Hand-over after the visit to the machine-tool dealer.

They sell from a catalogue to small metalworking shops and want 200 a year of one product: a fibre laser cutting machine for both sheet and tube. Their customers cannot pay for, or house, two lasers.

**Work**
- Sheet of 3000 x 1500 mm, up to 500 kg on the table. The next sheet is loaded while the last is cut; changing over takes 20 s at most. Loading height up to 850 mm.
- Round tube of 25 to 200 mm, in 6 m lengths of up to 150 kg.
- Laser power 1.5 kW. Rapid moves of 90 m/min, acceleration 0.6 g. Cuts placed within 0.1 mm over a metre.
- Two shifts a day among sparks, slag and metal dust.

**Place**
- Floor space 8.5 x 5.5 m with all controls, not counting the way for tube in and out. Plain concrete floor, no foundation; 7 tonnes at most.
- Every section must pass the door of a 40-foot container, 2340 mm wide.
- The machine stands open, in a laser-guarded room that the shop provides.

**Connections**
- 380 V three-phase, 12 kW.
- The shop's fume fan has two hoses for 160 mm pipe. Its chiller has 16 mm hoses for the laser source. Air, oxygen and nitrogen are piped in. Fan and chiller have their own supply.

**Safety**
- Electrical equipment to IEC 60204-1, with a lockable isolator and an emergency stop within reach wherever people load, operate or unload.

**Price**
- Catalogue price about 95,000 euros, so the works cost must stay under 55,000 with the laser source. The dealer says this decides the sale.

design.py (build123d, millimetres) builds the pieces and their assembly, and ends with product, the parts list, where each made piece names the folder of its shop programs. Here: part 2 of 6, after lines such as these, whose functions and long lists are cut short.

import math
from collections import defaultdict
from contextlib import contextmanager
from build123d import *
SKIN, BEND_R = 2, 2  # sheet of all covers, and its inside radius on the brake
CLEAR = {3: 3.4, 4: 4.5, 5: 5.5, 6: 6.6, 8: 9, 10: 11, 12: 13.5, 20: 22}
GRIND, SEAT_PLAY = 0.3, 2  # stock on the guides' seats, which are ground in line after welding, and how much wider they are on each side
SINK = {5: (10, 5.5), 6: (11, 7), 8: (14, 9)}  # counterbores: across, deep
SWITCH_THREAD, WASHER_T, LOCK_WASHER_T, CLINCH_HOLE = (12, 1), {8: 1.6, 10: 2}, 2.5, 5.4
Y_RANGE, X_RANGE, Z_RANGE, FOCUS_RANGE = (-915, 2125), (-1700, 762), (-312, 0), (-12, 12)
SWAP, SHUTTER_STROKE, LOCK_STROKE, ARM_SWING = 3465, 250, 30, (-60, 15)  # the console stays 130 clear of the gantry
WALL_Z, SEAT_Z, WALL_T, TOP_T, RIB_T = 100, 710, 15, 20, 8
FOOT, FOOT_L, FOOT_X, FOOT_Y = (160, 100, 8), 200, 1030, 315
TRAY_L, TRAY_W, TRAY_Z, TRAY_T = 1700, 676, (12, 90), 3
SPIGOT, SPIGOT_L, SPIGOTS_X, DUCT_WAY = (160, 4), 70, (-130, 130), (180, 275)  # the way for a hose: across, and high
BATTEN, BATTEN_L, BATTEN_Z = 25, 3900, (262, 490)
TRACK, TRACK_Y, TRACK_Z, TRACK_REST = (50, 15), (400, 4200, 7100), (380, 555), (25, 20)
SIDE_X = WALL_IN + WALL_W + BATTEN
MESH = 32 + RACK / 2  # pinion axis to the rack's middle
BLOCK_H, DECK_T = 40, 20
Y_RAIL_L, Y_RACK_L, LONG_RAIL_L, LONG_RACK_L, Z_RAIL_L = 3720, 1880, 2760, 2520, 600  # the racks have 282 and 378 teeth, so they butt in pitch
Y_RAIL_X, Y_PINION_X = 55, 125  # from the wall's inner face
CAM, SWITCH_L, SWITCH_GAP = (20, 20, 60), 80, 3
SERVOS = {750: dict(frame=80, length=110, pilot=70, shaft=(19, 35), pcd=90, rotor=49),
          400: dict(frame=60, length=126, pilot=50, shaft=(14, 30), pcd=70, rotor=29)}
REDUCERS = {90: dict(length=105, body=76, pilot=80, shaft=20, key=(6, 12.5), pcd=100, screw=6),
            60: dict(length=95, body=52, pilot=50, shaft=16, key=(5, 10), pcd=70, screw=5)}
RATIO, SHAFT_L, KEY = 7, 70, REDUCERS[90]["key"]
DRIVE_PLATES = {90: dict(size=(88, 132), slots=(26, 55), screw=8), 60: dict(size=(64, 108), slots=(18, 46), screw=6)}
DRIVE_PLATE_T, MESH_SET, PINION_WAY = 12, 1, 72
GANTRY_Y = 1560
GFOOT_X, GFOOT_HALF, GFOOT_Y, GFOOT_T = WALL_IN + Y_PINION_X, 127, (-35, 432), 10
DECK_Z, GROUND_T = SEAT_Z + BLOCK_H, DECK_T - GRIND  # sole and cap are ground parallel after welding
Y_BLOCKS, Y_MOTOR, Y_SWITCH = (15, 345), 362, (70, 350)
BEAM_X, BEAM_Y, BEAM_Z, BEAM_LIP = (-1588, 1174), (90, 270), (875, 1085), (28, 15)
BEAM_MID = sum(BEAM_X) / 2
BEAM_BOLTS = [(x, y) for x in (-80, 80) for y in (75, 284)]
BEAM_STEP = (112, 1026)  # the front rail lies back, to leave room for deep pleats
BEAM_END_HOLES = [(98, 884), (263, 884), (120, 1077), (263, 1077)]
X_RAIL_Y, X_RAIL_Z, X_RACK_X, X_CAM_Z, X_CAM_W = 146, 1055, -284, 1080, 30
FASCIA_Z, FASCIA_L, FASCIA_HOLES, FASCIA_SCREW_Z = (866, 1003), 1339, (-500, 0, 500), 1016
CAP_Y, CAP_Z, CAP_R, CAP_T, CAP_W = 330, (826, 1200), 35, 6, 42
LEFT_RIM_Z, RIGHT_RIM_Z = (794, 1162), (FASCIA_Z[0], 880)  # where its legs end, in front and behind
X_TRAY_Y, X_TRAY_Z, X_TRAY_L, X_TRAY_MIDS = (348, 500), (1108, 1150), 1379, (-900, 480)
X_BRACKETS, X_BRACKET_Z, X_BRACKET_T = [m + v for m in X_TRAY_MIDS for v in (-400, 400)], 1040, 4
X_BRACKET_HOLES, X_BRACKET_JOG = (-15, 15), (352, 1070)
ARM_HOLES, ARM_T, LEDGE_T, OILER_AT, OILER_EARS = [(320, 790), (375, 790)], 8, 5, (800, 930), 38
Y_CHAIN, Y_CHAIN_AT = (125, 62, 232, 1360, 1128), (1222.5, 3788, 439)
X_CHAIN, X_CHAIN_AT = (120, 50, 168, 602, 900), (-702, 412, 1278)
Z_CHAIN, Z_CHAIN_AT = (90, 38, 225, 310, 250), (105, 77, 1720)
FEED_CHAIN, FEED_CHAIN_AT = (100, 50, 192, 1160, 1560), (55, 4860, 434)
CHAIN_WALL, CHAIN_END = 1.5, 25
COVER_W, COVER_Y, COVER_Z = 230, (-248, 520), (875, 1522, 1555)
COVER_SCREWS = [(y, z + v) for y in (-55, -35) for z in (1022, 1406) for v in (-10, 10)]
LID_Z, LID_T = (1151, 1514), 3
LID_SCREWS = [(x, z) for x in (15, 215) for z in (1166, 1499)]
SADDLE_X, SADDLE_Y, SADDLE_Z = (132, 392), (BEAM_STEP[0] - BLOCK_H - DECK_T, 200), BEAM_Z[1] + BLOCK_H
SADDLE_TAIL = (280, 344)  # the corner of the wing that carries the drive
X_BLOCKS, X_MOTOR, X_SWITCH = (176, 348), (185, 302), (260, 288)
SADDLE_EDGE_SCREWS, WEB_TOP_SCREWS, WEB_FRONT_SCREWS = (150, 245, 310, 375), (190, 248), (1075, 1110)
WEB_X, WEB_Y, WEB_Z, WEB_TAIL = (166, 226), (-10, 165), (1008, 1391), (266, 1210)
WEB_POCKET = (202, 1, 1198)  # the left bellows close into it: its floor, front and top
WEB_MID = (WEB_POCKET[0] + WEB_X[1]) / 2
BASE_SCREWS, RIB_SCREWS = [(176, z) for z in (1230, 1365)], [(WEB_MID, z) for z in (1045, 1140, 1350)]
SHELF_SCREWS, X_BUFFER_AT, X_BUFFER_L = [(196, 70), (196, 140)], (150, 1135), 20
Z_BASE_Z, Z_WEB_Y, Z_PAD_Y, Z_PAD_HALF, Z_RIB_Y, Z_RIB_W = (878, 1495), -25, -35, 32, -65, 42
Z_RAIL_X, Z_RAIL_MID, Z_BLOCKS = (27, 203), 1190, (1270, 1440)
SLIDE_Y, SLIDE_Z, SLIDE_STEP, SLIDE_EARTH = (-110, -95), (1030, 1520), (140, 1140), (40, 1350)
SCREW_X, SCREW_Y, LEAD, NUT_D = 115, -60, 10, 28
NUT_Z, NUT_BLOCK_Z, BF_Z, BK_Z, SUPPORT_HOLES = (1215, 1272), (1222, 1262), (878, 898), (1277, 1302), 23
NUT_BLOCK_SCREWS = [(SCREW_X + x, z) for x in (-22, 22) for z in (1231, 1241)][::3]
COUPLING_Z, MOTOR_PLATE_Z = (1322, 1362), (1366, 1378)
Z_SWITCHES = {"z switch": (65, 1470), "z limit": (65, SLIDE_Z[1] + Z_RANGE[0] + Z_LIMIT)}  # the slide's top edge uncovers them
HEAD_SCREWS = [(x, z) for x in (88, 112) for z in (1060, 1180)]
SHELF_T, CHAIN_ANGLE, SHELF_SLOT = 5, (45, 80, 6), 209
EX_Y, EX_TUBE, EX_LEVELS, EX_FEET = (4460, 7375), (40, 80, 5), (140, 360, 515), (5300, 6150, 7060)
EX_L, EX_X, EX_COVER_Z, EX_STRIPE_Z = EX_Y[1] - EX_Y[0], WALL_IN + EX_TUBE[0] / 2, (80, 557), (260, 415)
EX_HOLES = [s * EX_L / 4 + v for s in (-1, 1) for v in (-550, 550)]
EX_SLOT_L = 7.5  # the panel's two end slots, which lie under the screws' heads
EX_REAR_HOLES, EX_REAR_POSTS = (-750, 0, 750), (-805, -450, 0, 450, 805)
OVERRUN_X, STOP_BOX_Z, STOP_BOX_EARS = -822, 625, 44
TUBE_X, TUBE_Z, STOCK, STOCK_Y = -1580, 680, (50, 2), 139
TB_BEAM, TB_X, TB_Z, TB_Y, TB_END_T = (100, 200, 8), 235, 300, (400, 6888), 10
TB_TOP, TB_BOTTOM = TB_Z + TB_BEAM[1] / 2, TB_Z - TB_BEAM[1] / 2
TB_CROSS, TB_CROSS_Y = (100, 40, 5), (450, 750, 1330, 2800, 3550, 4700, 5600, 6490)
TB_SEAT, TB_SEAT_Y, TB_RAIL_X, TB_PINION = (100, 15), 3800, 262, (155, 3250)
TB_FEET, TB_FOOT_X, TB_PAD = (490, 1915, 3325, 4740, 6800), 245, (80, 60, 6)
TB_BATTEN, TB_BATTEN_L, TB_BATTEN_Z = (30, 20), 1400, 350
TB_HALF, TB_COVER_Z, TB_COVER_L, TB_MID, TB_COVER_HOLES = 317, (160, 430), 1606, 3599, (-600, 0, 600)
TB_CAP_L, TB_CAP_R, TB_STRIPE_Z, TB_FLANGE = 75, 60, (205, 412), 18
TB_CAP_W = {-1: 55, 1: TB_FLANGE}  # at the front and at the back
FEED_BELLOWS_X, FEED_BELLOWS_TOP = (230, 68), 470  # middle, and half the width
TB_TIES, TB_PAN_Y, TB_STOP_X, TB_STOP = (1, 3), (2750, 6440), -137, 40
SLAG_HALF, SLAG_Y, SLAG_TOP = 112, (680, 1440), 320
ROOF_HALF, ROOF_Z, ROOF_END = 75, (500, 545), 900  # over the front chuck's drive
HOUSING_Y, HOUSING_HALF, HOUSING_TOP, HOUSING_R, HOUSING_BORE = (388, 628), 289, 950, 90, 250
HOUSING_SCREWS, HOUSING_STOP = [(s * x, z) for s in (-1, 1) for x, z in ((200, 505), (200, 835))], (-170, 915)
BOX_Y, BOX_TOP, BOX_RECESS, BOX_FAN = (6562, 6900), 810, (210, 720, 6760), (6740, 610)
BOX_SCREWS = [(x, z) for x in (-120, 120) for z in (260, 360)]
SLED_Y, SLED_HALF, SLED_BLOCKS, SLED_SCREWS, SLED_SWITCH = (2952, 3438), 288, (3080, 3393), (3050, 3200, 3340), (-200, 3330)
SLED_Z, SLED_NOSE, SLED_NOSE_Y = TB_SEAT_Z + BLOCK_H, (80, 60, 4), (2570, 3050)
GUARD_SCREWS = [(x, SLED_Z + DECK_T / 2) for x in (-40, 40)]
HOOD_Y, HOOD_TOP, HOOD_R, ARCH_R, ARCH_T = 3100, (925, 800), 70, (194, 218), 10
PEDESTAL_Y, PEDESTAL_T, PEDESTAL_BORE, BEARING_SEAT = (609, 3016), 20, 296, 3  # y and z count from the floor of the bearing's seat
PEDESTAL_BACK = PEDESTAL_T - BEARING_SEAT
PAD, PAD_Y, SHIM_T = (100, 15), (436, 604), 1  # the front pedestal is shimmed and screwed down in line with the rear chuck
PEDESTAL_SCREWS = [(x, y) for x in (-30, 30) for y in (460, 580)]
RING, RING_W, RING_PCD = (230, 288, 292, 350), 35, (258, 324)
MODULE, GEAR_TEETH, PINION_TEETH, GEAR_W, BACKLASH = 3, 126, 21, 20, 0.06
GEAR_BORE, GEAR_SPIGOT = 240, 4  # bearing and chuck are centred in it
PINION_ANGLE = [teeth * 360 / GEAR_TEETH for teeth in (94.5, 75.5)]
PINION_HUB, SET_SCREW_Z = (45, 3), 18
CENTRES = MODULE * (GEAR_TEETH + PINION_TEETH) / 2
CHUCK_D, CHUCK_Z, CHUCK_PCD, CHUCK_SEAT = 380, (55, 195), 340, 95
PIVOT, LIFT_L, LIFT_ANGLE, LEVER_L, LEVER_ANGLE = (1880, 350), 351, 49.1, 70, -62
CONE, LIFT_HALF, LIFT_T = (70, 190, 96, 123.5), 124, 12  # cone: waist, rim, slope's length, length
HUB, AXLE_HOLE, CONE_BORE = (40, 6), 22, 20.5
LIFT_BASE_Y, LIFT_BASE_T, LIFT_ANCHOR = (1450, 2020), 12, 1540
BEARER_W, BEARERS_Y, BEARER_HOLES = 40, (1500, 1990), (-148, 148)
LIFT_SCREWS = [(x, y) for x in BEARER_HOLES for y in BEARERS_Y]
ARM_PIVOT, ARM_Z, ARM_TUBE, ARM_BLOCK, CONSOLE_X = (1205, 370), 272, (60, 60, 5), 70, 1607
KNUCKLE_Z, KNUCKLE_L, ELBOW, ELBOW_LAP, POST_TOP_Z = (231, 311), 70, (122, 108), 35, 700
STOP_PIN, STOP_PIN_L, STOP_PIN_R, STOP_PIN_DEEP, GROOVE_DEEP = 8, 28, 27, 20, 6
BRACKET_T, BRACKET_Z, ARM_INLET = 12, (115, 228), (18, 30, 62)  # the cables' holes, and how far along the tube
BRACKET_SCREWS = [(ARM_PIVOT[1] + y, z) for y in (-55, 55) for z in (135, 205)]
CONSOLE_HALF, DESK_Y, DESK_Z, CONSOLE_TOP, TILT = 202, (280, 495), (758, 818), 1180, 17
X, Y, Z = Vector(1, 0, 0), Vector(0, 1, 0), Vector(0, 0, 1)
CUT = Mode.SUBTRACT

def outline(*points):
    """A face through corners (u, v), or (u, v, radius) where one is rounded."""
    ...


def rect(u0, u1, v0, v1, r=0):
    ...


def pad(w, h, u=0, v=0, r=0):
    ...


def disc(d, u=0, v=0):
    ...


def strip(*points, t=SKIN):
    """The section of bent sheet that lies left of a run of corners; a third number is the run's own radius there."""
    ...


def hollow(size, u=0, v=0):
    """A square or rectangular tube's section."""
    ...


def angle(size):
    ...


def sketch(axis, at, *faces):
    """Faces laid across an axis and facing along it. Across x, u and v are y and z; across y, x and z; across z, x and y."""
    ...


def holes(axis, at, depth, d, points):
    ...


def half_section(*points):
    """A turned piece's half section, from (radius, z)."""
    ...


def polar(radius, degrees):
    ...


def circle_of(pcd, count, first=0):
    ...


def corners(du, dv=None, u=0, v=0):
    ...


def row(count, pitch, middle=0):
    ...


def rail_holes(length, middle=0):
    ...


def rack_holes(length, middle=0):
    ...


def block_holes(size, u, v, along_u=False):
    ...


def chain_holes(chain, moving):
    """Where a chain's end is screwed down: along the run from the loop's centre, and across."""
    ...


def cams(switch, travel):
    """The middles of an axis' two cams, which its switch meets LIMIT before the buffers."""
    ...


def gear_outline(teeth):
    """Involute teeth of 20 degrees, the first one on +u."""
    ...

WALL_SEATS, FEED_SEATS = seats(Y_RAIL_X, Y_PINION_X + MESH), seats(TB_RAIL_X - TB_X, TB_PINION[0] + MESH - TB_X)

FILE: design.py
def make_overrun_stop():
    with BuildPart() as part:
        extrude(sketch(Y, -6, outline((-75, 0), (75, 0), (75, 130, 8), (-75, 130, 8))), 12)
        holes(Y, -6, 12, 5, [(s * STOP_BOX_EARS, STOP_BOX_Z - TRACK_Z[1]) for s in (-1, 1)])
    return part.part


def make_exchange_cover():
    with BuildPart() as part:
        extrude(sketch(Y, 0.5 - EX_L / 4, strip((SKIN, EX_COVER_Z[0]), (SKIN, EX_COVER_Z[1]), (-36, EX_COVER_Z[1]))), EX_L / 2 - 1)
        holes(X, 0, SKIN, CLEAR[5], [(y - EX_L / 4, z) for y in EX_HOLES[2:] for z in EX_LEVELS[:2]])
    return part.part


def make_exchange_panel():
    """The two middle holes locate it; the end slots take up the scatter of the rail's long pitch."""
    first, *middle, last = [(y, EX_LEVELS[1]) for y in EX_HOLES]
    with BuildPart() as part:
        extrude(sketch(X, 0, rect(-EX_L / 2, EX_L / 2, *EX_STRIPE_Z, 3)), SKIN)
        holes(X, 0, SKIN, CLEAR[5], middle)
        with BuildSketch(Plane.YZ), Locations(first, last):
            SlotOverall(EX_SLOT_L, CLEAR[5])
        extrude(amount=SKIN, mode=CUT)
    return part.part


def make_exchange_rear_cover():
    half = EX_X + EX_TUBE[0] / 2 + SKIN
    with BuildPart() as part:
        extrude(sketch(Y, 0, rect(-half, half, *EX_COVER_Z, 3)), SKIN)
        holes(Y, 0, SKIN, CLEAR[5], [(x, z) for x in EX_REAR_HOLES for z in EX_LEVELS[::2]])
        holes(Y, 0, SKIN, DUCT_WAY[0], [(x, DUCT_WAY[1]) for x in SPIGOTS_X])  # for the fume fan's two hoses
    return part.part


# ---------------------------------------------------------------- gantry
# A foot's pieces have x from its middle. y counts from the fascia.

NOSE_RUN = [(54, 862), (10, 862), (GFOOT_Y[0], 820), (GFOOT_Y[0], 737)]
NOSE_SCREWS, FOOT_RAIL = (-45, 45), Y_RAIL_X - Y_PINION_X
FOOT_IN, FOOT_FRONT, FOOT_REAR = GFOOT_HALF - GFOOT_T, GFOOT_Y[0] + SKIN, GFOOT_Y[1] - 3
FOOT_BLOCK_HOLES = [p for y in Y_BLOCKS for p in block_holes(25, FOOT_RAIL, y)]
CAP_RUN = [(CAP_Y, CAP_Z[1], CAP_R), (0, CAP_Z[1], CAP_R)]
X_RACK_Y, X_CAMS = X_MOTOR[1] - MESH, cams(X_SWITCH[0], X_RANGE)
X_BLOCK_HOLES = [p for x in X_BLOCKS for p in block_holes(25, x, X_RAIL_Y, True)]
X_FRONT_HOLES = [p for x in X_BLOCKS for p in block_holes(25, x, X_RAIL_Z, True)]
Z_BLOCK_HOLES = [p for x in Z_RAIL_X for z in Z_BLOCKS for p in block_holes(20, x, z)]
FASCIA_MIDS = [BEAM_MID + s * FASCIA_L / 2 for s in (-1, 1)]
X_BELLOWS = [(WEB_TAIL[0], 1195), (34, 1195), (4, 1165), (4, FASCIA_Z[1] + 1)]
BRACKET_HOLES, X_CAM_HOLES = ([(m + x, X_BRACKET_Z) for m in places for x in X_BRACKET_HOLES] for places in (X_BRACKETS, X_CAMS))


def reducer_seat(size, at, u=0, v=0, turn=0):
    """The pinion's way through a deck, and the threads for its drive plate."""
    plate = DRIVE_PLATES[size]
    holes(Z, at, DECK_T, PINION_WAY, [(u, v)])
    holes(Z, at, DECK_T, plate["screw"], [(u + p.X, v + p.Y) for p in (Vector(*c).rotate(Axis.Z, turn) for c in corners(*plate["slots"]))])


def drive_plate(size):
    """It slides along x. The reducer is centred in it, and screwed on from below."""
    plate, reducer = DRIVE_PLATES[size], REDUCERS[size]
    wide, screw = CLEAR[plate["screw"]], reducer["screw"]
    with BuildPart() as part:
        extrude(sketch(Z, 0, pad(*plate["size"], r=10)), DRIVE_PLATE_T)
        holes(Z, 0, DRIVE_PLATE_T, reducer["pilot"], [(0, 0)])
        extrude(sketch(Z, 0, *(pad(wide + 2 * MESH_SET, wide, *p, wide / 2 - 0.5) for p in corners(*plate["slots"]))), DRIVE_PLATE_T, mode=CUT)
        with Locations(*(Plane((*p, 0), z_dir=-Z) for p in circle_of(reducer["pcd"], 4, 45))):
            CounterSinkHole(CLEAR[screw] / 2, 1.12 * screw, counter_sink_angle=90)
    return part.part


def make_drive_plate():
    return drive_plate(90)


def make_small_drive_plate():
    return drive_plate(60)


def sunk_holes(axis, at, depth, size, points, way=1):
    """Clearance holes with counterbores, which open at the far face (way 1) or the near one."""
    holes(axis, at, depth, CLEAR[size], points)
    holes(axis, at + (depth - SINK[size][1]) * (way > 0), SINK[size][1], SINK[size][0], points)


def foot_sole(side):
    mirrored = lambda points: [(side * x, y) for x, y in points]
    with BuildPart() as part:
        extrude(sketch(Z, DECK_Z, rect(-FOOT_IN, FOOT_IN, FOOT_FRONT, FOOT_REAR)), GROUND_T)
        reducer_seat(90, DECK_Z, 0, Y_MOTOR)
        holes(Z, DECK_Z, GROUND_T, CLEAR[6], mirrored(FOOT_BLOCK_HOLES))
        holes(Z, DECK_Z, GROUND_T, SWITCH_THREAD[0], mirrored([Y_SWITCH]))
        holes(Y, FOOT_FRONT, 14, 6, [(x, DECK_Z + DECK_T / 2) for x in NOSE_SCREWS])
    return part.part


def make_foot_sole():
    return foot_sole(1)


def make_left_foot_sole():
    return foot_sole(-1)


def make_foot_side():
    top = BEAM_Z[0] - GROUND_T
    with BuildPart() as part:
        profile = outline((-30, SEAT_Z + 4), (FOOT_REAR, SEAT_Z + 4), (FOOT_REAR, 820), (335, 820), (300, top), (18, top), (-30, 810))
        extrude(sketch(X, -GFOOT_T / 2, profile), GFOOT_T)
        holes(X, -GFOOT_T / 2, GFOOT_T, 8, ARM_HOLES)
    return part.part


def make_foot_web():
    with BuildPart() as part:
        extrude(sketch(Y, -GFOOT_T / 2, rect(-FOOT_IN, FOOT_IN, DECK_Z + GROUND_T, BEAM_Z[0] - GROUND_T)), GFOOT_T)
    return part.part


def make_foot_cap():
    with BuildPart() as part:
        extrude(sketch(Z, BEAM_Z[0] - GROUND_T, rect(-GFOOT_HALF, GFOOT_HALF, 56, 300)), GROUND_T)
        holes(Z, BEAM_Z[0] - GROUND_T, GROUND_T, 10, BEAM_BOLTS)
    return part.part


def make_foot_end():
    with BuildPart() as part:
        extrude(sketch(Y, FOOT_REAR, rect(-GFOOT_HALF, GFOOT_HALF, 737, 822)), GFOOT_Y[1] - FOOT_REAR)
    return part.part


def make_foot_nose():
    with BuildPart() as part:
        extrude(sketch(X, -GFOOT_HALF - 0.5, strip(*NOSE_RUN)), 2 * GFOOT_HALF + 1)
        holes(Y, GFOOT_Y[0], SKIN, CLEAR[6], [(x, DECK_Z + DECK_T / 2) for x in NOSE_SCREWS])
    return part.part


def make_foot_nose_cheek():
    with BuildPart() as part:
        extrude(sketch(X, -SKIN / 2, outline((94, 862), *NOSE_RUN[1:3], (GFOOT_Y[0], SEAT_Z + 3), (94, SEAT_Z + 3))), SKIN)
    return part.part


def make_chain_arm():
    """Reaches back from the right foot to the moving end of the gantry's chain."""
    end, floor = Y_CHAIN_AT[1] - Y_CHAIN[4] - GANTRY_Y, Y_CHAIN_AT[2] + Y_CHAIN[2] - Y_CHAIN[1]
    with BuildPart() as part:
        extrude(sketch(X, 0, outline((298, 808, 8), (298, floor - LEDGE_T, 30), (end + 60, floor - LEDGE_T), (end + 60, floor + 56, 8), (398, floor + 56, 20), (398, 808, 8))), ARM_T)
        holes(X, 0, ARM_T, CLEAR[8], ARM_HOLES)
    return part.part


def make_chain_ledge():
    with BuildPart() as part:
        extrude(sketch(Z, -LEDGE_T, pad(Y_CHAIN[0], 60, 0, 30)), LEDGE_T)
        holes(Z, -LEDGE_T, LEDGE_T, 5, [(v, CHAIN_END) for _, v in chain_holes(Y_CHAIN, True)])
    return part.part


def beam_section():
    """Four cells between crossed ribs."""
    (y0, y1), (z0, z1), (lip, high), (face, step) = BEAM_Y, BEAM_Z, BEAM_LIP, BEAM_STEP
    shell = outline((y0 - lip, z0, 1), (y1 + lip, z0, 1), (y1 + lip, z0 + high, 1), (y1, z0 + high, 2), (y1, z1, 1), (face, z1, 1), (face, step, 2), (y0, step, 1),
                    (y0, z0 + high, 2), (y0 - lip, z0 + high, 1))
    front, back, low, upper = (y0 + 16, 178), (186, y1 - 12), (z0 + 12, 974), (982, z1 - 16)
    stepped = outline((front[0], upper[0], 8), (front[1], upper[0], 10), (front[1], upper[1], 10), (face + 16, upper[1], 10), (face + 16, step - 18, 8), (front[0], step - 18, 8))
    return shell - [stepped, rect(*front, *low, 10), rect(*back, *low, 10), rect(*back, *upper, 10)]


def make_beam():
    # Longer than the mill's table, so the seats are extruded as pads, ground flush and drilled in a jig
    with BuildPart() as part:
        extrude(sketch(X, BEAM_X[0], beam_section()), BEAM_X[1] - BEAM_X[0])
        holes(Z, BEAM_Z[1] - 16, 16, 6, [(x, X_RAIL_Y) for x in rail_holes(LONG_RAIL_L, BEAM_MID)])
        holes(Z, BEAM_Z[1] - 17, 17, 6, [(x, X_RACK_Y) for x in rack_holes(LONG_RACK_L, X_RACK_X)])
        holes(Y, BEAM_STEP[0], 16, 6, [(x, X_RAIL_Z) for x in rail_holes(LONG_RAIL_L, BEAM_MID)])
        holes(Y, BEAM_Y[0], 16, 5, [(m + x, FASCIA_SCREW_Z) for m in FASCIA_MIDS for x in FASCIA_HOLES])
        holes(Y, BEAM_Y[1] - 12, 12, 8, BRACKET_HOLES)
        holes(Y, BEAM_Y[1] - 12, 12, 5, X_CAM_HOLES + [(OILER_AT[0] + s * OILER_EARS, OILER_AT[1]) for s in (-1, 1)])
        holes(Z, BEAM_Z[0], BEAM_LIP[1], CLEAR[10], [(s * GFOOT_X + x, y) for s in (-1, 1) for x, y in BEAM_BOLTS])
        for x in (BEAM_X[0], BEAM_X[1] - 18):
            holes(X, x, 18, 6, BEAM_END_HOLES)
    return part.part


def make_fascia():
    with BuildPart() as part:
        run = [(BEAM_Y[0] - SKIN, BEAM_STEP[1]), (BEAM_Y[0] - SKIN, FASCIA_Z[1]), (0, FASCIA_Z[1]), (0, FASCIA_Z[0]), (20, FASCIA_Z[0])]
        extrude(sketch(X, 0.25 - FASCIA_L / 2, strip(*run)), FASCIA_L - 0.5)
        holes(Y, BEAM_Y[0] - SKIN, SKIN, CLEAR[5], [(x, FASCIA_SCREW_Z) for x in FASCIA_HOLES])
    return part.part


def cap_plate(way):
    """An end of the beam; its outer face looks along way."""
    with BuildPart() as part:
        extrude(sketch(X, -CAP_T / 2, outline(*CAP_RUN, (0, CAP_Z[0]), (CAP_Y, CAP_Z[0], CAP_R))), CAP_T)
        holes(X, -CAP_T / 2, CAP_T, 6, [X_BUFFER_AT])
        with Locations(*(Plane((way * CAP_T / 2, y, z), z_dir=X * way) for y, z in BEAM_END_HOLES)):
            CounterSinkHole(CLEAR[6] / 2, 6.72, counter_sink_angle=90)
    return part.part


def make_left_cap():
    return cap_plate(-1)


def make_right_cap():
    return cap_plate(1)


def cap_rim(front, back):
    with BuildPart() as part:
        extrude(sketch(X, -CAP_W / 2, strip((CAP_Y, back), *CAP_RUN, (0, front))), CAP_W - 0.5)
    return part.part


def make_left_cap_rim():
    return cap_rim(*LEFT_RIM_Z)


def make_right_cap_rim():
    return cap_rim(*RIGHT_RIM_Z)


def make_cap_panel():
    with BuildPart() as part:
        extrude(sketch(X, -SKIN / 2, rect(28, CAP_Y - 26, 862, 1165, 22)), SKIN)
    return part.part


def make_beam_cam():
    """The carriage's switch passes over its flange."""
    with BuildPart() as part:
        run = [(BEAM_Y[1] + X_CAM_W, X_CAM_Z), (BEAM_Y[1], X_CAM_Z), (BEAM_Y[1], X_BRACKET_Z - 12)]
        extrude(sketch(X, -CAM[2] / 2, strip(*run, t=X_BRACKET_T)), CAM[2])
        holes(Y, BEAM_Y[1], X_BRACKET_T, CLEAR[5], [(x, X_BRACKET_Z) for x in X_BRACKET_HOLES])
    return part.part


def make_beam_trough():
    with BuildPart() as part:
        (y0, y1), (z0, z1) = X_TRAY_Y, X_TRAY_Z
        extrude(sketch(X, -X_TRAY_L / 2, strip((y0, z1), (y0, z0), (y1, z0), (y1, z1))), X_TRAY_L)
        holes(Z, z0, SKIN, CLEAR[5], [(X_CHAIN_AT[0] + u - X_TRAY_MIDS[1], X_CHAIN_AT[1] + v) for u, v in chain_holes(X_CHAIN, False)])
        extrude(sketch(Z, z0, pad(110, 20, -GFOOT_X - X_TRAY_MIDS[0] + 15, y1 - 18.5, 4)), SKIN, mode=CUT)  # way down to the left foot
    return part.part


def make_trough_bracket():
    """It dips under the carriage's pinion."""
    (y, z), floor = X_BRACKET_JOG, X_TRAY_Z[0]
    with BuildPart() as part:
        run = [(X_TRAY_Y[1] - 10, floor), (y, floor), (y, z), (BEAM_Y[1], z), (BEAM_Y[1], X_BRACKET_Z - 20)]
        extrude(sketch(X, -30, strip(*run, t=X_BRACKET_T)), 60)
        holes(Y, BEAM_Y[1], X_BRACKET_T, CLEAR[8], [(x, X_BRACKET_Z) for x in X_BRACKET_HOLES])
    return part.part


# ---------------------------------------------------------------- carriage and Z module
# x counts from the cover's left side.

COVER_RUN = [(COVER_Y[1], 1225), (COVER_Y[1], COVER_Z[1], 8), (-58, COVER_Z[1]), (-88, COVER_Z[2], 8), (COVER_Y[0], COVER_Z[2], 8), (COVER_Y[0], COVER_Z[0])]
COVER_NOTCH = [(-4, COVER_Z[0]), (-4, CAP_Z[1] + 4, 10), (CAP_Y + 6, CAP_Z[1] + 4), (CAP_Y + 24, 1225)]
SHELF_Z = WEB_Z[1] + SHELF_T
SUPPORT_SCREWS = [(SCREW_X + s * SUPPORT_HOLES, sum(z) / 2) for z in (BF_Z, BK_Z) for s in (-1, 1)]
MOTOR_PLATE_SCREWS = [(SCREW_X + x, sum(MOTOR_PLATE_Z) / 2) for x in (-16, 16)]


def make_saddle_deck():
    (left, right), (front, back), (wing, tail) = SADDLE_X, SADDLE_Y, SADDLE_TAIL
    with BuildPart() as part:
        extrude(sketch(Z, SADDLE_Z, outline((left, front, 4), (right, front, 4), (right, back, 4), (wing, back, 20), (wing, tail, 4), (left, tail, 4))), DECK_T)
        reducer_seat(60, SADDLE_Z, *X_MOTOR, 90)
        sunk_holes(Z, SADDLE_Z, DECK_T, 6, X_BLOCK_HOLES)
        sunk_holes(Z, SADDLE_Z, DECK_T, 8, [(x, front + DECK_T / 2) for x in SADDLE_EDGE_SCREWS])
        holes(Z, SADDLE_Z, DECK_T, 8, [(WEB_MID, y) for y in WEB_TOP_SCREWS])
        holes(Z, SADDLE_Z, DECK_T, SWITCH_THREAD[0], [X_SWITCH])
    return part.part


def make_saddle_apron():
    with BuildPart() as part:
        extrude(sketch(Y, SADDLE_Y[0], rect(*SADDLE_X, X_RAIL_Z - 28, SADDLE_Z)), DECK_T)
        sunk_holes(Y, SADDLE_Y[0], DECK_T, 6, X_FRONT_HOLES, -1)
        holes(Y, SADDLE_Y[0], DECK_T, 8, [(WEB_MID, z) for z in WEB_FRONT_SCREWS])
        holes(Z, SADDLE_Z - 18, 18, 8, [(x, SADDLE_Y[0] + DECK_T / 2) for x in SADDLE_EDGE_SCREWS])
    return part.part


def web_pocket():
    return rect(WEB_POCKET[1], WEB_TAIL[0] + 20, WEB_Z[0] - 20, WEB_POCKET[2], 10)


def make_saddle_web():
    """Stands between the two bellows, whose end frames lie on it, and carries the Z module."""
    (front, back), (bottom, top), knee, wide = WEB_Y, WEB_Z, (SADDLE_Y[0], SADDLE_Z + DECK_T), WEB_X[1] - WEB_X[0]
    with BuildPart() as part:
        profile = outline((front, bottom), (knee[0], bottom), knee, (WEB_TAIL[0], knee[1]), WEB_TAIL, (back, WEB_TAIL[1], 12), (back, top), (front, top))
        extrude(sketch(X, WEB_X[0], profile), wide)
        extrude(sketch(X, WEB_X[0], rect(knee[0], knee[0] + 24, knee[1] - 40, knee[1] + 12, 11)), wide, mode=CUT)  # relief for the saddle's corner
        extrude(sketch(X, WEB_X[0], rect(35, back - 25, 1225, 1360, 20)), wide, mode=CUT)
        extrude(sketch(X, WEB_X[0], web_pocket()), WEB_POCKET[0] - WEB_X[0], mode=CUT)
        holes(Z, knee[1], WEB_TAIL[1] - knee[1], CLEAR[8], [(WEB_MID, y) for y in WEB_TOP_SCREWS])
        holes(Y, front, knee[0] - front, CLEAR[8], [(WEB_MID, z) for z in WEB_FRONT_SCREWS])
        holes(Y, front, 30, 8, BASE_SCREWS + RIB_SCREWS)
        holes(Z, top - 16, 16, 6, SHELF_SCREWS)
    return part.part


def make_z_base():
    """A channel: the rails lie on its ribs and the ball screw between them."""
    x0, x1, back = SKIN, COVER_W - SKIN, WEB_Y[0]
    with BuildPart() as part:
        extrude(sketch(Y, Z_WEB_Y, rect(x0, x1, *Z_BASE_Z)), back - Z_WEB_Y)
        extrude(sketch(Y, Z_RIB_Y, rect(x0, x0 + Z_RIB_W, *Z_BASE_Z), rect(x1 - Z_RIB_W, x1, *Z_BASE_Z)), Z_WEB_Y - Z_RIB_Y)
        extrude(sketch(Y, Z_PAD_Y, *(rect(SCREW_X - Z_PAD_HALF, SCREW_X + Z_PAD_HALF, *z) for z in (BF_Z, BK_Z))), Z_WEB_Y - Z_PAD_Y)
        holes(Y, Z_RIB_Y, 15, 5, [(x, z) for x in Z_RAIL_X for z in rail_holes(Z_RAIL_L, Z_RAIL_MID)])
        holes(Y, Z_PAD_Y, back - Z_PAD_Y, 6, SUPPORT_SCREWS)
        holes(Y, Z_WEB_Y, back - Z_WEB_Y, CLEAR[8], BASE_SCREWS)
        holes(Y, Z_WEB_Y, back - Z_WEB_Y, CLEAR[6], MOTOR_PLATE_SCREWS)
        sunk_holes(Y, Z_RIB_Y, back - Z_RIB_Y, 8, RIB_SCREWS, -1)
        holes(Y, back, -SINK[8][1], SINK[8][0], [(WEB_MID, z) for z in WEB_FRONT_SCREWS])  # room for the heads of the web's screws
        holes(Y, Z_WEB_Y, back - Z_WEB_Y, SWITCH_THREAD[0], Z_SWITCHES.values())
        for x in (x0, x1 - 12):
            holes(X, x, 12, 5, COVER_SCREWS)
    return part.part


def make_z_motor_plate():
    thick, servo = MOTOR_PLATE_Z[1] - MOTOR_PLATE_Z[0], SERVOS[400]
    with BuildPart() as part:
        extrude(sketch(Z, MOTOR_PLATE_Z[0], rect(SCREW_X - 34, SCREW_X + 34, SCREW_Y - 32, Z_WEB_Y, 3)), thick)
        holes(Z, MOTOR_PLATE_Z[0], thick, servo["pilot"], [(SCREW_X, SCREW_Y)])
        holes(Z, MOTOR_PLATE_Z[0], thick, 5, [(SCREW_X + u, SCREW_Y + v) for u, v in circle_of(servo["pcd"], 4, 45)])
        holes(Y, Z_WEB_Y - 13, 13, 6, MOTOR_PLATE_SCREWS)
    return part.part


def make_z_slide():
    """Its lower right corner is cut back to pass the right bellows when the head works on the lower pallet."""
    thick, (low, high), (x, z), right = SLIDE_Y[1] - SLIDE_Y[0], SLIDE_Z, SLIDE_STEP, COVER_W - 5
    with BuildPart() as part:
        extrude(sketch(Y, SLIDE_Y[0], outline((5, low, 6), (x, low, 6), (x, z, 20), (right, z + 85, 20), (right, high, 6), (5, high, 6))), thick)
        extrude(sketch(Y, SLIDE_Y[0], rect(75, 155, 1285, 1375, 15)), thick, mode=CUT)
        holes(Y, SLIDE_Y[0], thick, CLEAR[5], Z_BLOCK_HOLES)
        holes(Y, SLIDE_Y[0], thick, CLEAR[6], NUT_BLOCK_SCREWS)
        holes(Y, SLIDE_Y[0], thick, 6, HEAD_SCREWS)
        holes(Y, SLIDE_Y[0], thick, 5, [SLIDE_EARTH, *((Z_CHAIN_AT[0] + v, Z_CHAIN_AT[2] - u) for u, v in chain_holes(Z_CHAIN, True))])
    return part.part


def make_nut_block():
    high = NUT_BLOCK_Z[1] - NUT_BLOCK_Z[0]
    with BuildPart() as part:
        extrude(sketch(Z, NUT_BLOCK_Z[0], rect(SCREW_X - 30, SCREW_X + 30, SLIDE_Y[1], Z_PAD_Y - 1, 3)), high)
        holes(Z, NUT_BLOCK_Z[0], high, NUT_D, [(SCREW_X, SCREW_Y)])
        holes(Z, NUT_BLOCK_Z[1] - 12, 12, 5, [(SCREW_X + u, SCREW_Y + v) for u, v in circle_of(38, 4, 45)])
        holes(Y, SLIDE_Y[1], 14, 6, NUT_BLOCK_SCREWS)
    return part.part


def make_chain_shelf():
    """Only the beam chain's end bracket lies on its tongue: the loop comes right up to that, and the fibre dives past on both sides."""
    end, edge, left, right = X_CHAIN_AT[0] + X_CHAIN[4], X_CHAIN_AT[1] - X_CHAIN[0] / 2 - 4, Z_CHAIN_AT[0] - 29, WEB_X[1] - 2
    tongue = [(end - 4, edge, 5), (end - 4, edge + X_CHAIN[0] + 8, 5), (end - 2 * CHAIN_END, edge + X_CHAIN[0] + 8, 5), (end - 2 * CHAIN_END, edge, 5)]
    with BuildPart() as part:
        extrude(sketch(Z, WEB_Z[1], outline((WEB_X[0], 50, 5), (right, 50, 5), (right, edge, 5), *tongue, (left, edge), (left, 200, 20))), SHELF_T)
        holes(Z, WEB_Z[1], SHELF_T, CLEAR[6], SHELF_SCREWS)
        extrude(sketch(Z, WEB_Z[1], pad(26, 36, X_MOTOR[0], SHELF_SLOT, 8)), SHELF_T, mode=CUT)  # way down to the servo
        holes(Z, WEB_Z[1], SHELF_T, 5, [(X_CHAIN_AT[0] + u, X_CHAIN_AT[1] + v) for u, v in chain_holes(X_CHAIN, True)])
    return part.part


def make_chain_angle():
    with BuildPart() as part:
        extrude(sketch(X, -Z_CHAIN[0] / 2, angle(CHAIN_ANGLE)), Z_CHAIN[0])
        holes(Y, 0, CHAIN_ANGLE[2], 5, [(v, Z_CHAIN_AT[2] - u - SHELF_Z) for u, v in chain_holes(Z_CHAIN, False)])
    return part.part


def make_carriage_wrap():
    (x, y, _), (wide, high, radius) = Z_CHAIN_AT, Z_CHAIN[:3]
    with BuildPart() as part:
        extrude(sketch(X, SKIN, strip(*COVER_RUN)), COVER_W - 2 * SKIN)
        extrude(sketch(Z, COVER_Z[1] - SKIN, *(pad(wide + 8, high + 8, x, y + s * (radius - high / 2), 3) for s in (-1, 1))), 40, mode=CUT)
        extrude(sketch(Y, COVER_Y[0], rect(28, COVER_W - 28, LID_Z[0] + 30, LID_Z[1] - 8, 10)), SKIN, mode=CUT)  # service window
        holes(Y, COVER_Y[0], SKIN, CLINCH_HOLE, LID_SCREWS)
    return part.part


def carriage_side(*windows):
    with BuildPart() as part:
        run = [COVER_RUN[0], COVER_RUN[1], (*COVER_RUN[2], BEND_R), *COVER_RUN[3:]]
        extrude(sketch(X, 0, outline(*run, *COVER_NOTCH)), SKIN)
        extrude(sketch(X, 0, *windows), SKIN, mode=CUT)
        holes(X, 0, SKIN, CLEAR[5], COVER_SCREWS)
    return part.part


def make_left_carriage_side():
    # The chain's window is open below, so that its loop passes and the cover lifts off
    half = X_CHAIN[0] / 2 + 4
    return carriage_side(rect(X_CHAIN_AT[1] - half, X_CHAIN_AT[1] + half, CAP_Z[1], SHELF_Z + X_CHAIN[1] + 4, 3))


def make_right_carriage_side():
    return carriage_side(pad(55, 55, 396, 1446, 5), disc(26, 396, 1378))


def make_carriage_lid():
    with BuildPart() as part:
        extrude(sketch(Y, -LID_T, rect(3, COVER_W - 3, *LID_Z, 14)), LID_T)
        with Locations(*(Plane((x, -LID_T, z), z_dir=-Y) for x, z in LID_SCREWS)):  # flush screws
            CounterSinkHole(CLEAR[4] / 2, 4.48, counter_sink_angle=90)
    return part.part


# ---------------------------------------------------------------- tube unit

TB_CAP_RUN = [(0, TB_COVER_Z[1]), (-TB_CAP_L, TB_COVER_Z[1], TB_CAP_R), (-TB_CAP_L, TB_COVER_Z[0], TB_CAP_R), (0, TB_COVER_Z[0])]
TB_SECTIONS = row(4, TB_COVER_L, TB_MID)
TB_RAILS, TB_RACKS = row(2, LONG_RAIL_L), row(2, LONG_RACK_L)
TB_INNER, TB_CROSS_TOP = TB_X - TB_BEAM[0] / 2, TB_BOTTOM + TB_CROSS[1]
SLED_TOP = SLED_Z + DECK_T

SLED_BLOCK_HOLES = [p for s in (-1, 1) for y in SLED_BLOCKS for p in block_holes(25, s * TB_RAIL_X, y)]
LIFT_Z, RECESS_Z, BESIDE_BELLOWS = TB_CROSS_TOP + LIFT_BASE_T, FEED_BELLOWS_TOP + 3, FEED_BELLOWS_X[0] - FEED_BELLOWS_X[1] - 3
AIR_WAYS = circle_of(RING_PCD[0], 2, 30)  # from the air union to the chuck: shut, and open
LIFT_PIN = tuple(a + b for a, b in zip(PIVOT, polar(LEVER_L, LEVER_ANGLE)))


def arch(half, top, bottom, radius):
    """Up the right side, over the top and down the left."""
    return [(half, bottom), (half, top, radius), (-half, top, radius), (-half, bottom)]


def make_tube_bed_beam():
    # Longer than the saw takes, so two lengths are butt welded
    with BuildPart() as part:
        extrude(sketch(Y, 0, hollow(TB_BEAM)), (TB_Y[1] - TB_Y[0]) / 2)
    return part.part


def make_tube_bed_cross_tube():
    with BuildPart() as part:
        extrude(sketch(X, -TB_INNER, hollow(TB_CROSS)), 2 * TB_INNER)
        holes(Z, -TB_CROSS[1] / 2, TB_CROSS[2], 5, [(x, 0) for x in (-140, 140)])
    return part.part


def make_lift_bearer():
    with BuildPart() as part:
        extrude(sketch(X, -TB_INNER, rect(-BEARER_W / 2, BEARER_W / 2, TB_BOTTOM, TB_CROSS_TOP)), 2 * TB_INNER)
        holes(Z, TB_CROSS_TOP - 20, 20, 8, [(x, 0) for x in BEARER_HOLES])
    return part.part


def make_tube_bed_end():
    half = TB_X + TB_BEAM[0] / 2
    with BuildPart() as part:
        extrude(sketch(Y, 0, rect(-half, half, TB_BOTTOM, TB_TOP)), TB_END_T)
        holes(Y, 0, TB_END_T, 6, BOX_SCREWS)
        holes(Y, 0, TB_END_T, 60, [(0, TB_Z)])
    return part.part


def make_feed_seat():
    """The left one is the right one turned round. No mill takes its length, so it is ground and drilled in line after welding"""
    with BuildPart() as part:
        extrude(sketch(Y, -LONG_RAIL_L, pad(*TB_SEAT, 0, TB_SEAT[1] / 2)), 2 * LONG_RAIL_L)
        extrude(sketch(Z, TB_SEAT[1] - GRIND, *(rect(*xs, -LONG_RAIL_L, LONG_RAIL_L) for xs in FEED_SEATS)), GRIND, mode=CUT)
        holes(Z, 0, TB_SEAT[1], 6, [(TB_RAIL_X - TB_X, y) for m in TB_RAILS for y in rail_holes(LONG_RAIL_L, m)])
        holes(Z, 0, TB_SEAT[1], 6, [(TB_PINION[0] + MESH - TB_X, y) for m in TB_RACKS for y in rack_holes(LONG_RACK_L, m)])
    return part.part


def make_tube_bed_batten():
    with BuildPart() as part:
        extrude(sketch(Y, -TB_BATTEN_L / 2, pad(*TB_BATTEN)), TB_BATTEN_L)
        holes(X, TB_BATTEN[0] / 2 - 14, 14, 6, [(y, 0) for y in TB_COVER_HOLES])
    return part.part


def make_foot_pad():
    with BuildPart() as part:
        extrude(sketch(Y, -40, hollow(TB_PAD, 0, -TB_PAD[1] / 2)), 80)
        holes(Z, -TB_PAD[1], TB_PAD[2], CLEAR[20], [(0, 0)])
    return part.part


def make_tube_bed_tie():
    """x counts from the bed foot that it is screwed to."""
    beam = TUBE_X + TB_X + FOOT_X
    with BuildPart() as part:
        extrude(sketch(Y, 0, outline((beam - 30, TB_BOTTOM), (beam - 30, 15, 30), (80, 15, 8), (80, 88, 8), (beam + 30, 88, 20), (beam + 30, TB_BOTTOM))), 12)
        holes(Y, 0, 12, CLEAR[8], [(x, FOOT[1] / 2) for x in (-50, 50)])
    return part.part


def make_chain_pan():
    with BuildPart() as part:
        extrude(sketch(Z, 0, rect(2 - TB_INNER, TB_INNER - 2, 0, TB_PAN_Y[1] - TB_PAN_Y[0])), SKIN)
        holes(Z, 0, SKIN, CLEAR[5], [(FEED_CHAIN_AT[0] + v, FEED_CHAIN_AT[1] - u - TB_PAN_Y[0]) for u, v in chain_holes(FEED_CHAIN, False)])
        extrude(sketch(Z, 0, pad(100, 110, FEED_CHAIN_AT[0], FEED_CHAIN_AT[1] - FEED_CHAIN[3] - 60 - TB_PAN_Y[0], 6)), SKIN, mode=CUT)
    return part.part


def make_feed_stop():
    with BuildPart() as part:
        extrude(sketch(Z, TB_CROSS_TOP, pad(TB_STOP, TB_STOP)), SLED_TOP + 5 - TB_CROSS_TOP)
        holes(Y, -TB_STOP / 2, TB_STOP, 8, [(0, SLED_Z + DECK_T / 2)])
    return part.part


def make_slag_tray():
    """Lies loose under the tube where it is cut, and takes the dross, the slugs and the spent beam."""
    with BuildPart() as part:
        run = [(-SLAG_HALF, SLAG_TOP), (-SLAG_HALF, TB_CROSS_TOP), (SLAG_HALF, TB_CROSS_TOP), (SLAG_HALF, SLAG_TOP)]
        extrude(sketch(Y, SLAG_Y[0] + TRAY_T, strip(*run, t=TRAY_T)), SLAG_Y[1] - SLAG_Y[0] - 2 * TRAY_T)
    return part.part


def make_slag_tray_end():
    with BuildPart() as part:
        extrude(sketch(Y, -TRAY_T / 2, outline((-SLAG_HALF, SLAG_TOP), (-SLAG_HALF, TB_CROSS_TOP, 2 * TRAY_T), (SLAG_HALF, TB_CROSS_TOP, 2 * TRAY_T), (SLAG_HALF, SLAG_TOP))), TRAY_T)
        extrude(sketch(Y, -TRAY_T / 2, pad(100, 24, 0, SLAG_TOP - 24, 11)), TRAY_T, mode=CUT)  # hand hold
    return part.part


def make_drive_shield():
    """A roof over the front chuck's drive, which sheds into the slag tray."""
    eaves, ridge = ROOF_Z
    with BuildPart() as part:
        extrude(sketch(Y, HOUSING_Y[1], strip((-ROOF_HALF, eaves), (0, ridge), (ROOF_HALF, eaves), t=TRAY_T)), ROOF_END - HOUSING_Y[1])
    return part.part


def make_tube_bed_cover():
    with BuildPart() as part:
        run = [(-TB_FLANGE, TB_COVER_Z[0]), (0, TB_COVER_Z[0]), (0, TB_COVER_Z[1]), (-TB_FLANGE, TB_COVER_Z[1])]
        extrude(sketch(Y, 0.5 - TB_COVER_L / 2, strip(*run)), TB_COVER_L - 1)
        holes(X, -SKIN, SKIN, CLEAR[6], [(y, TB_BATTEN_Z) for y in TB_COVER_HOLES])
    return part.part


def cover_end(wide):
    with BuildPart() as part:
        extrude(sketch(X, SKIN - wide / 2, strip(*TB_CAP_RUN)), wide - 2 * SKIN)
    return part.part


def make_cover_tip_wrap():
    return cover_end(TB_CAP_W[-1])


def make_cover_tail_wrap():
    return cover_end(TB_CAP_W[1])


def make_cover_tip_cheek():
    with BuildPart() as part:
        extrude(sketch(X, -SKIN / 2, outline(*TB_CAP_RUN)), SKIN)
    return part.part


def tube_bed_panel(longer, radius):
    half = TB_COVER_L / 2 - 0.5
    with BuildPart() as part:
        extrude(sketch(X, -SKIN / 2, outline((half, TB_STRIPE_Z[0]), (half, TB_STRIPE_Z[1]), (-half - longer, TB_STRIPE_Z[1], radius), (-half - longer, TB_STRIPE_Z[0], radius))), SKIN)
        holes(X, -SKIN / 2, SKIN, CLEAR[6], [(y, TB_BATTEN_Z) for y in TB_COVER_HOLES])
    return part.part


def make_tube_bed_end_panel():
    return tube_bed_panel(TB_CAP_L - 15, 45)


def make_tube_bed_middle_panel():
    return tube_bed_panel(0, 0)


def make_tube_bed_nose():
    half = TB_HALF - TB_CAP_W[-1] - 2
    with BuildPart() as part:
        run = [(HOUSING_Y[0] - 1, 402), (368, 402), (335, 330), (335, TB_BOTTOM - SKIN), (TB_CROSS_Y[0] + 20, TB_BOTTOM - SKIN)]
        extrude(sketch(X, -half, strip(*run)), 2 * half)
        extrude(sketch(Z, TB_BOTTOM - SKIN, *(pad(200, 200, s * half, TB_Y[0] + 100, 5) for s in (-1, 1))), SKIN, mode=CUT)  # clear of the feet
        holes(Z, TB_BOTTOM - SKIN, SKIN, CLEAR[5], [(x, TB_CROSS_Y[0]) for x in (-140, 140)])
    return part.part


def make_housing_wrap():
    with BuildPart() as part:
        extrude(sketch(Y, SKIN, strip(*arch(HOUSING_HALF, HOUSING_TOP, TB_TOP + 3, HOUSING_R))), HOUSING_Y[1] - HOUSING_Y[0] - 2 * SKIN)
    return part.part


def make_housing_front():
    with BuildPart() as part:
        extrude(sketch(Y, 0, outline(*arch(HOUSING_HALF, HOUSING_TOP, TB_TOP + 3, HOUSING_R))), SKIN)
        holes(Y, 0, SKIN, HOUSING_BORE, [(0, TUBE_Z)])
    return part.part


def make_housing_back():
    with BuildPart() as part:
        add(make_housing_front())
        half = DRIVE_PLATES[90]["size"][1] / 2 + 4
        extrude(sketch(Y, 0, outline((half, TB_TOP - 10), (half, TUBE_Z - CENTRES + 42), (half - 10, TUBE_Z - CENTRES + 48),
                                     (10 - half, TUBE_Z - CENTRES + 48), (-half, TUBE_Z - CENTRES + 42), (-half, TB_TOP - 10))), SKIN, mode=CUT)  # for the drive
        holes(Y, 0, SKIN, 22.3, [HOUSING_STOP])
        holes(Y, 0, SKIN, CLEAR[6], HOUSING_SCREWS)
    return part.part


def pedestal(which, half, bottom, top):
    """Carries a chuck's bearing and its drive; x and y count from the chuck line. The bearing's seat is bored after welding."""
    back = -PEDESTAL_BACK
    with BuildPart() as part:
        extrude(sketch(Z, back, outline(*arch(half, top - TUBE_Z, bottom - TUBE_Z, HOUSING_R))), PEDESTAL_T)
        holes(Z, back, PEDESTAL_T, PEDESTAL_BORE, [(0, 0)])
        holes(Z, 0, BEARING_SEAT, RING[3], [(0, 0)])
        sunk_holes(Z, back, PEDESTAL_BACK, 8, circle_of(RING_PCD[1], 6), -1)
        reducer_seat(90, back, *polar(CENTRES, PINION_ANGLE[which]), PINION_ANGLE[which])
        holes(Z, back, PEDESTAL_T, 6, [(x, z - TUBE_Z) for x, z in HOUSING_SCREWS])  # the mill holds it by these too
    return part.part


def make_front_pedestal():
    return pedestal(0, 280, TB_TOP + 5, 885)


def make_rear_pedestal():
    return pedestal(1, 275, SLED_TOP, 885)


def make_pedestal_gusset():
    with BuildPart() as part:
        extrude(sketch(X, -6, outline((0, 0), (150, 0), (150, 20), (20, 280), (0, 280))), 12)
    return part.part


def pedestal_plate(end, thick, hole):
    with BuildPart() as part:
        extrude(sketch(Z, 0, rect(-PAD[0] / 2, PAD[0] / 2, PAD_Y[0], end)), thick)
        holes(Z, 0, thick, hole, PEDESTAL_SCREWS)
    return part.part


def make_pedestal_pad():
    return pedestal_plate(PAD_Y[1], PAD[1], 10)


def make_pedestal_shim():
    return pedestal_plate(PAD_Y[1], SHIM_T, CLEAR[12])


def make_pedestal_foot():
    return pedestal_plate(PEDESTAL_Y[0] - BEARING_SEAT, PAD[1], CLEAR[12])


def make_ring_gear():
    with BuildPart() as part:
        extrude(sketch(Z, RING_W, gear_outline(GEAR_TEETH)), GEAR_W)
        holes(Z, RING_W, GEAR_W, GEAR_BORE, [(0, 0)])
        holes(Z, RING_W, GEAR_W, CLEAR[8], circle_of(RING_PCD[0], 6) + AIR_WAYS)
        holes(Z, RING_W, GEAR_W, 10, circle_of(CHUCK_PCD, 4))
    return part.part


def make_chuck_pinion():
    with BuildPart() as part:
        extrude(sketch(Z, RING_W, gear_outline(PINION_TEETH)), GEAR_W)
        extrude(sketch(Z, PINION_HUB[1], disc(PINION_HUB[0])), RING_W - PINION_HUB[1])
        extrude(sketch(Z, 0, disc(REDUCERS[90]["shaft"]), rect(0, KEY[1] + 0.3, -KEY[0] / 2, KEY[0] / 2)), RING_W + GEAR_W, mode=CUT)
        holes(X, KEY[1], 12, 6, [(0, SET_SCREW_Z)])  # set screw on the key
    return part.part


def make_sled_deck():
    """The rear chuck's saddle; y counts from its front edge."""
    local = lambda points: [(x, y - SLED_Y[0]) for x, y in points]
    with BuildPart() as part:
        extrude(sketch(Z, SLED_Z, rect(-SLED_HALF, SLED_HALF, 0, SLED_Y[1] - SLED_Y[0])), DECK_T)
        reducer_seat(90, SLED_Z, *local([TB_PINION])[0])
        holes(Z, SLED_Z, DECK_T, CLEAR[6], local(SLED_BLOCK_HOLES))
        holes(Z, SLED_Z, DECK_T, SWITCH_THREAD[0], local([SLED_SWITCH]))
        holes(Y, 0, 14, 6, GUARD_SCREWS)
        for x in (-SLED_HALF, SLED_HALF - 14):
            holes(X, x, 14, 6, [(y - SLED_Y[0], SLED_Z + DECK_T / 2) for y in SLED_SCREWS])
    return part.part


def make_sled_nose():
    """A shallow tube, so that it passes over the folded support"""
    with BuildPart() as part:
        extrude(sketch(Y, SLED_NOSE_Y[0], hollow(SLED_NOSE, 0, SLED_Z - SLED_NOSE[1] / 2)), SLED_NOSE_Y[1] - SLED_NOSE_Y[0])
    return part.part


def make_sled_chain_stand():
    """Holds the feed chain's moving end over the saddle."""
    top = FEED_CHAIN_AT[2] + FEED_CHAIN[2] - FEED_CHAIN[1] - SLED_TOP
    with BuildPart() as part:
        extrude(sketch(X, -FEED_CHAIN[0] / 2, strip((60, top), (-10, top), (-10, 0), t=LEDGE_T)), FEED_CHAIN[0])
        holes(Z, top - LEDGE_T, LEDGE_T, 5, [(v, CHAIN_END) for _, v in chain_holes(FEED_CHAIN, True)])
    return part.part


def hood_wrap(y0, y1, top, radius):
    with BuildPart() as part:
        extrude(sketch(Y, 0, strip(*arch(SLED_HALF + SKIN, top, SLED_Z + 1, radius))), y1 - y0)
        holes(X, -SLED_HALF - SKIN, 2 * (SLED_HALF + SKIN), CLEAR[6], [(y - y0, SLED_Z + DECK_T / 2) for y in SLED_SCREWS if y0 < y < y1])
    return part.part


def make_hood_front_wrap():
    return hood_wrap(SLED_Y[0], HOOD_Y, HOOD_TOP[0], HOOD_R)


def make_hood_rear_wrap():
    return hood_wrap(HOOD_Y + SKIN, SLED_Y[1], HOOD_TOP[1], 20)


def gateway(radius, bottom):
    return disc(2 * radius, 0, TUBE_Z) + rect(-radius, radius, bottom, TUBE_Z)


def make_hood_face():
    with BuildPart() as part:
        extrude(sketch(Y, 0, outline(*arch(SLED_HALF + SKIN, HOOD_TOP[0], SLED_TOP - 3, HOOD_R))), SKIN)
        extrude(sketch(Y, 0, gateway(ARCH_R[0], SLED_Z)), SKIN, mode=CUT)
    return part.part


def make_gear_guard():
    """Closes the hood's gateway under the chuck, where the pinion meshes."""
    half = [(BESIDE_BELLOWS, SLED_Z + 2), (BESIDE_BELLOWS, SLED_TOP - 3), (ARCH_R[0] - 1, SLED_TOP - 3), (ARCH_R[0] - 1, TUBE_Z - 55)]
    with BuildPart() as part:
        extrude(sketch(Y, -SKIN, outline(*half, *((-x, z) for x, z in half[::-1])) - disc(2 * ARCH_R[0], 0, TUBE_Z)), SKIN)
        holes(Y, -SKIN, SKIN, CLEAR[6], GUARD_SCREWS)
    return part.part


def make_hood_arch():
    with BuildPart() as part:
        extrude(sketch(Y, -ARCH_T, gateway(ARCH_R[1], SLED_TOP + 8) - gateway(ARCH_R[0], SLED_Z)), ARCH_T)
    return part.part


def make_hood_step():
    with BuildPart() as part:
        extrude(sketch(Y, 0, outline(*arch(SLED_HALF + SKIN, HOOD_TOP[0], HOOD_TOP[1] - 20, HOOD_R))), SKIN)
    return part.part


def make_hood_back():
    with BuildPart() as part:
        extrude(sketch(Y, 0, outline(*arch(SLED_HALF + SKIN, HOOD_TOP[1], SLED_TOP + 8, 20))), SKIN)
        extrude(sketch(Y, 0, pad(FEED_CHAIN[0] + 10, 400, FEED_CHAIN_AT[0], FEED_CHAIN_AT[2] + FEED_CHAIN[2] - 195, 5)), SKIN, mode=CUT)
    return part.part


def make_hood_panel():
    with BuildPart() as part:
        extrude(sketch(X, -SKIN / 2, rect(18, SLED_Y[1] - SLED_Y[0], 495, 742, 4)), SKIN)
    return part.part


def make_end_box_wrap():
    with BuildPart() as part:
        extrude(sketch(Y, SKIN, strip(*arch(TB_HALF, BOX_TOP, TB_COVER_Z[1] + 1, 8))), BOX_Y[1] - BOX_Y[0] - 2 * SKIN)
        extrude(sketch(X, -TB_HALF, pad(125, 125, BOX_FAN[0] - BOX_Y[0], BOX_FAN[1])), SKIN, mode=CUT)
    return part.part


def make_end_box_front():
    """The feed's bellows run on under it, and close against the box's back."""
    with BuildPart() as part:
        extrude(sketch(Y, 0, outline(*arch(TB_HALF, BOX_TOP, TB_COVER_Z[1] + 1, 8))), SKIN)
        extrude(sketch(Y, 0, outline(*arch(BOX_RECESS[0] - SKIN, BOX_RECESS[1] - SKIN, TB_TOP, BEND_R))), SKIN, mode=CUT)
        extrude(sketch(Y, 0, outline(*arch(sum(FEED_BELLOWS_X) + 3, RECESS_Z, TB_TOP, 3))), SKIN, mode=CUT)
    return part.part


def make_end_box_back():
    upper, half = arch(TB_HALF, BOX_TOP, TB_COVER_Z[1] + 1, 8), TB_HALF - TB_CAP_W[1] - 2
    with BuildPart() as part:
        extrude(sketch(Y, 0, outline(*upper, (-half, upper[0][1]), (-half, TB_BOTTOM), (half, TB_BOTTOM), (half, upper[0][1]))), SKIN)
        holes(Y, 0, SKIN, CLEAR[6], BOX_SCREWS)
    return part.part


def make_recess_wrap():
    with BuildPart() as part:
        extrude(sketch(Y, SKIN, strip(*arch(*BOX_RECESS[:2], RECESS_Z, BEND_R + SKIN))), BOX_RECESS[2] - BOX_Y[0] - SKIN)
    return part.part


def make_recess_back():
    with BuildPart() as part:
        half = BESIDE_BELLOWS
        extrude(sketch(Y, 0, outline(*arch(*BOX_RECESS[:2], RECESS_Z, BEND_R + SKIN), (-half, RECESS_Z), (-half, TB_CROSS_TOP), (half, TB_CROSS_TOP), (half, RECESS_Z))), SKIN)
        holes(Y, 0, SKIN, 36, [(100, 340)])
    return part.part


def make_lift_base():
    """y counts from the arm's pivot."""
    with BuildPart() as part:
        extrude(sketch(Z, TB_CROSS_TOP, rect(-160, 160, *(y - PIVOT[0] for y in LIFT_BASE_Y), 10)), LIFT_BASE_T)
        holes(Z, TB_CROSS_TOP, LIFT_BASE_T, CLEAR[8], [(x, y - PIVOT[0]) for x, y in LIFT_SCREWS])
    return part.part


def lift_lug(high, wide, bore):
    with BuildPart() as part:
        extrude(sketch(X, -LIFT_T / 2, outline((-wide, -high), (wide, -high), (20, 20, 16), (-20, 20, 16))), LIFT_T)
        holes(X, -LIFT_T / 2, LIFT_T, bore, [(0, 0)])
    return part.part


def make_pivot_lug():
    return lift_lug(PIVOT[1] - LIFT_Z, 42, 16)


def make_anchor_lug():
    return lift_lug(LIFT_PIN[1] - LIFT_Z, 24, 12)


def make_lift_arm():
    """Runs along y from the pivot to the roller."""
    with BuildPart() as part:
        extrude(sketch(X, -LIFT_T / 2, rect(-24, LIFT_L + 24, -24, 24, 23)), LIFT_T)
        holes(X, -LIFT_T / 2, LIFT_T, 12, [(0, 0)])
        holes(X, -LIFT_T / 2, LIFT_T, CLEAR[10], [(LIFT_L, 0)])
    return part.part


def make_lift_hub():
    with BuildPart() as part:
        extrude(sketch(X, -LIFT_HALF, disc(HUB[0]) - disc(HUB[0] - 2 * HUB[1])), 2 * LIFT_HALF)
    return part.part


def make_lift_strap():
    with BuildPart() as part:
        extrude(sketch(X, -LIFT_HALF, pad(80, 8)), 2 * LIFT_HALF)
    return part.part


def make_lift_lever():
    with BuildPart() as part:
        extrude(sketch(X, -LIFT_T / 2, disc(64) + rect(0, LEVER_L + 16, -16, 16, 15)), LIFT_T)
        holes(X, -LIFT_T / 2, LIFT_T, HUB[0] + 0.4, [(0, 0)])
        holes(X, -LIFT_T / 2, LIFT_T, 12, [(LEVER_L, 0)])
    return part.part


def make_roller_axle():
    with BuildPart() as part:
        extrude(sketch(X, -LIFT_HALF, disc(20)), 2 * LIFT_HALF)
        for x in (-LIFT_HALF, LIFT_HALF - AXLE_HOLE):
            holes(X, x, AXLE_HOLE, 10, [(0, 0)])
    return part.part


def make_roller_cone():
    waist, rim, slope, length = CONE
    with BuildPart() as part:
        revolve(half_section((CONE_BORE / 2, 0), (waist / 2, 0), (rim / 2, slope), (rim / 2, length - 2), (rim / 2 - 2, length), (CONE_BORE / 2, length)), Axis.Z)
    return part.part


# ---------------------------------------------------------------- console

FACE_L = (CONSOLE_TOP - DESK_Z[1]) / math.cos(math.radians(TILT))
BROW = DESK_Y[1] + FACE_L * math.sin(math.radians(TILT))
FACE = Plane((0, DESK_Y[1], DESK_Z[1]), X, (0, *polar(1, 180 - TILT)))  # the screen's face: y runs up its slope
CONSOLE_FRONT = [(BROW + 60, CONSOLE_TOP), (BROW, CONSOLE_TOP, 18), (DESK_Y[1], DESK_Z[1]), (DESK_Y[0], DESK_Z[1], 26), (DESK_Y[0], DESK_Z[0], 26), (330, DESK_Z[0])]
CONSOLE_BACK = [CONSOLE_FRONT[-1], (545, DESK_Z[0]), (580, 792), (BROW + 92, CONSOLE_TOP), CONSOLE_FRONT[0]]


def make_arm_pad():
    with BuildPart() as part:
        extrude(sketch(Y, -70, rect(0, BATTEN, 120, 220)), 140)
        holes(X, 0, BATTEN, 10, [(y - ARM_PIVOT[1], z) for y, z in BRACKET_SCREWS])
    return part.part


def make_arm_bracket():
    with BuildPart() as part:
        extrude(sketch(X, 0, rect(-72, 72, *BRACKET_Z, 8)), BRACKET_T)
        holes(X, 0, BRACKET_T, CLEAR[10], [(y - ARM_PIVOT[1], z) for y, z in BRACKET_SCREWS])
    return part.part


def make_arm_boss():
    back, r = SIDE_X + SKIN + BRACKET_T - ARM_PIVOT[0], ARM_BLOCK / 2
    with BuildPart() as part:
        extrude(sketch(Z, BRACKET_Z[1] - 60, disc(ARM_BLOCK) + rect(back, 0, -r, r)), 60)
        holes(Z, BRACKET_Z[1] - 60, 60, 20, [(0, 0)])
        floor = BRACKET_Z[1] - STOP_PIN_DEEP
        holes(Z, floor, STOP_PIN_DEEP, STOP_PIN, [(STOP_PIN_R, 0)])
        with Locations((STOP_PIN_R, 0, floor)):  # the drill's point
            Cone(0, STOP_PIN / 2 - 0.1, 0.3 * STOP_PIN - 0.06, align=(Align.CENTER, Align.CENTER, Align.MAX), mode=CUT)
    return part.part


def swing_groove():
    with BuildSketch(Plane.XY.offset(KNUCKLE_Z[0])) as groove:
        SlotArc(Edge.make_circle(STOP_PIN_R, start_angle=-ARM_SWING[1], end_angle=-ARM_SWING[0]), STOP_PIN + 0.2)
    return groove.sketch.face()
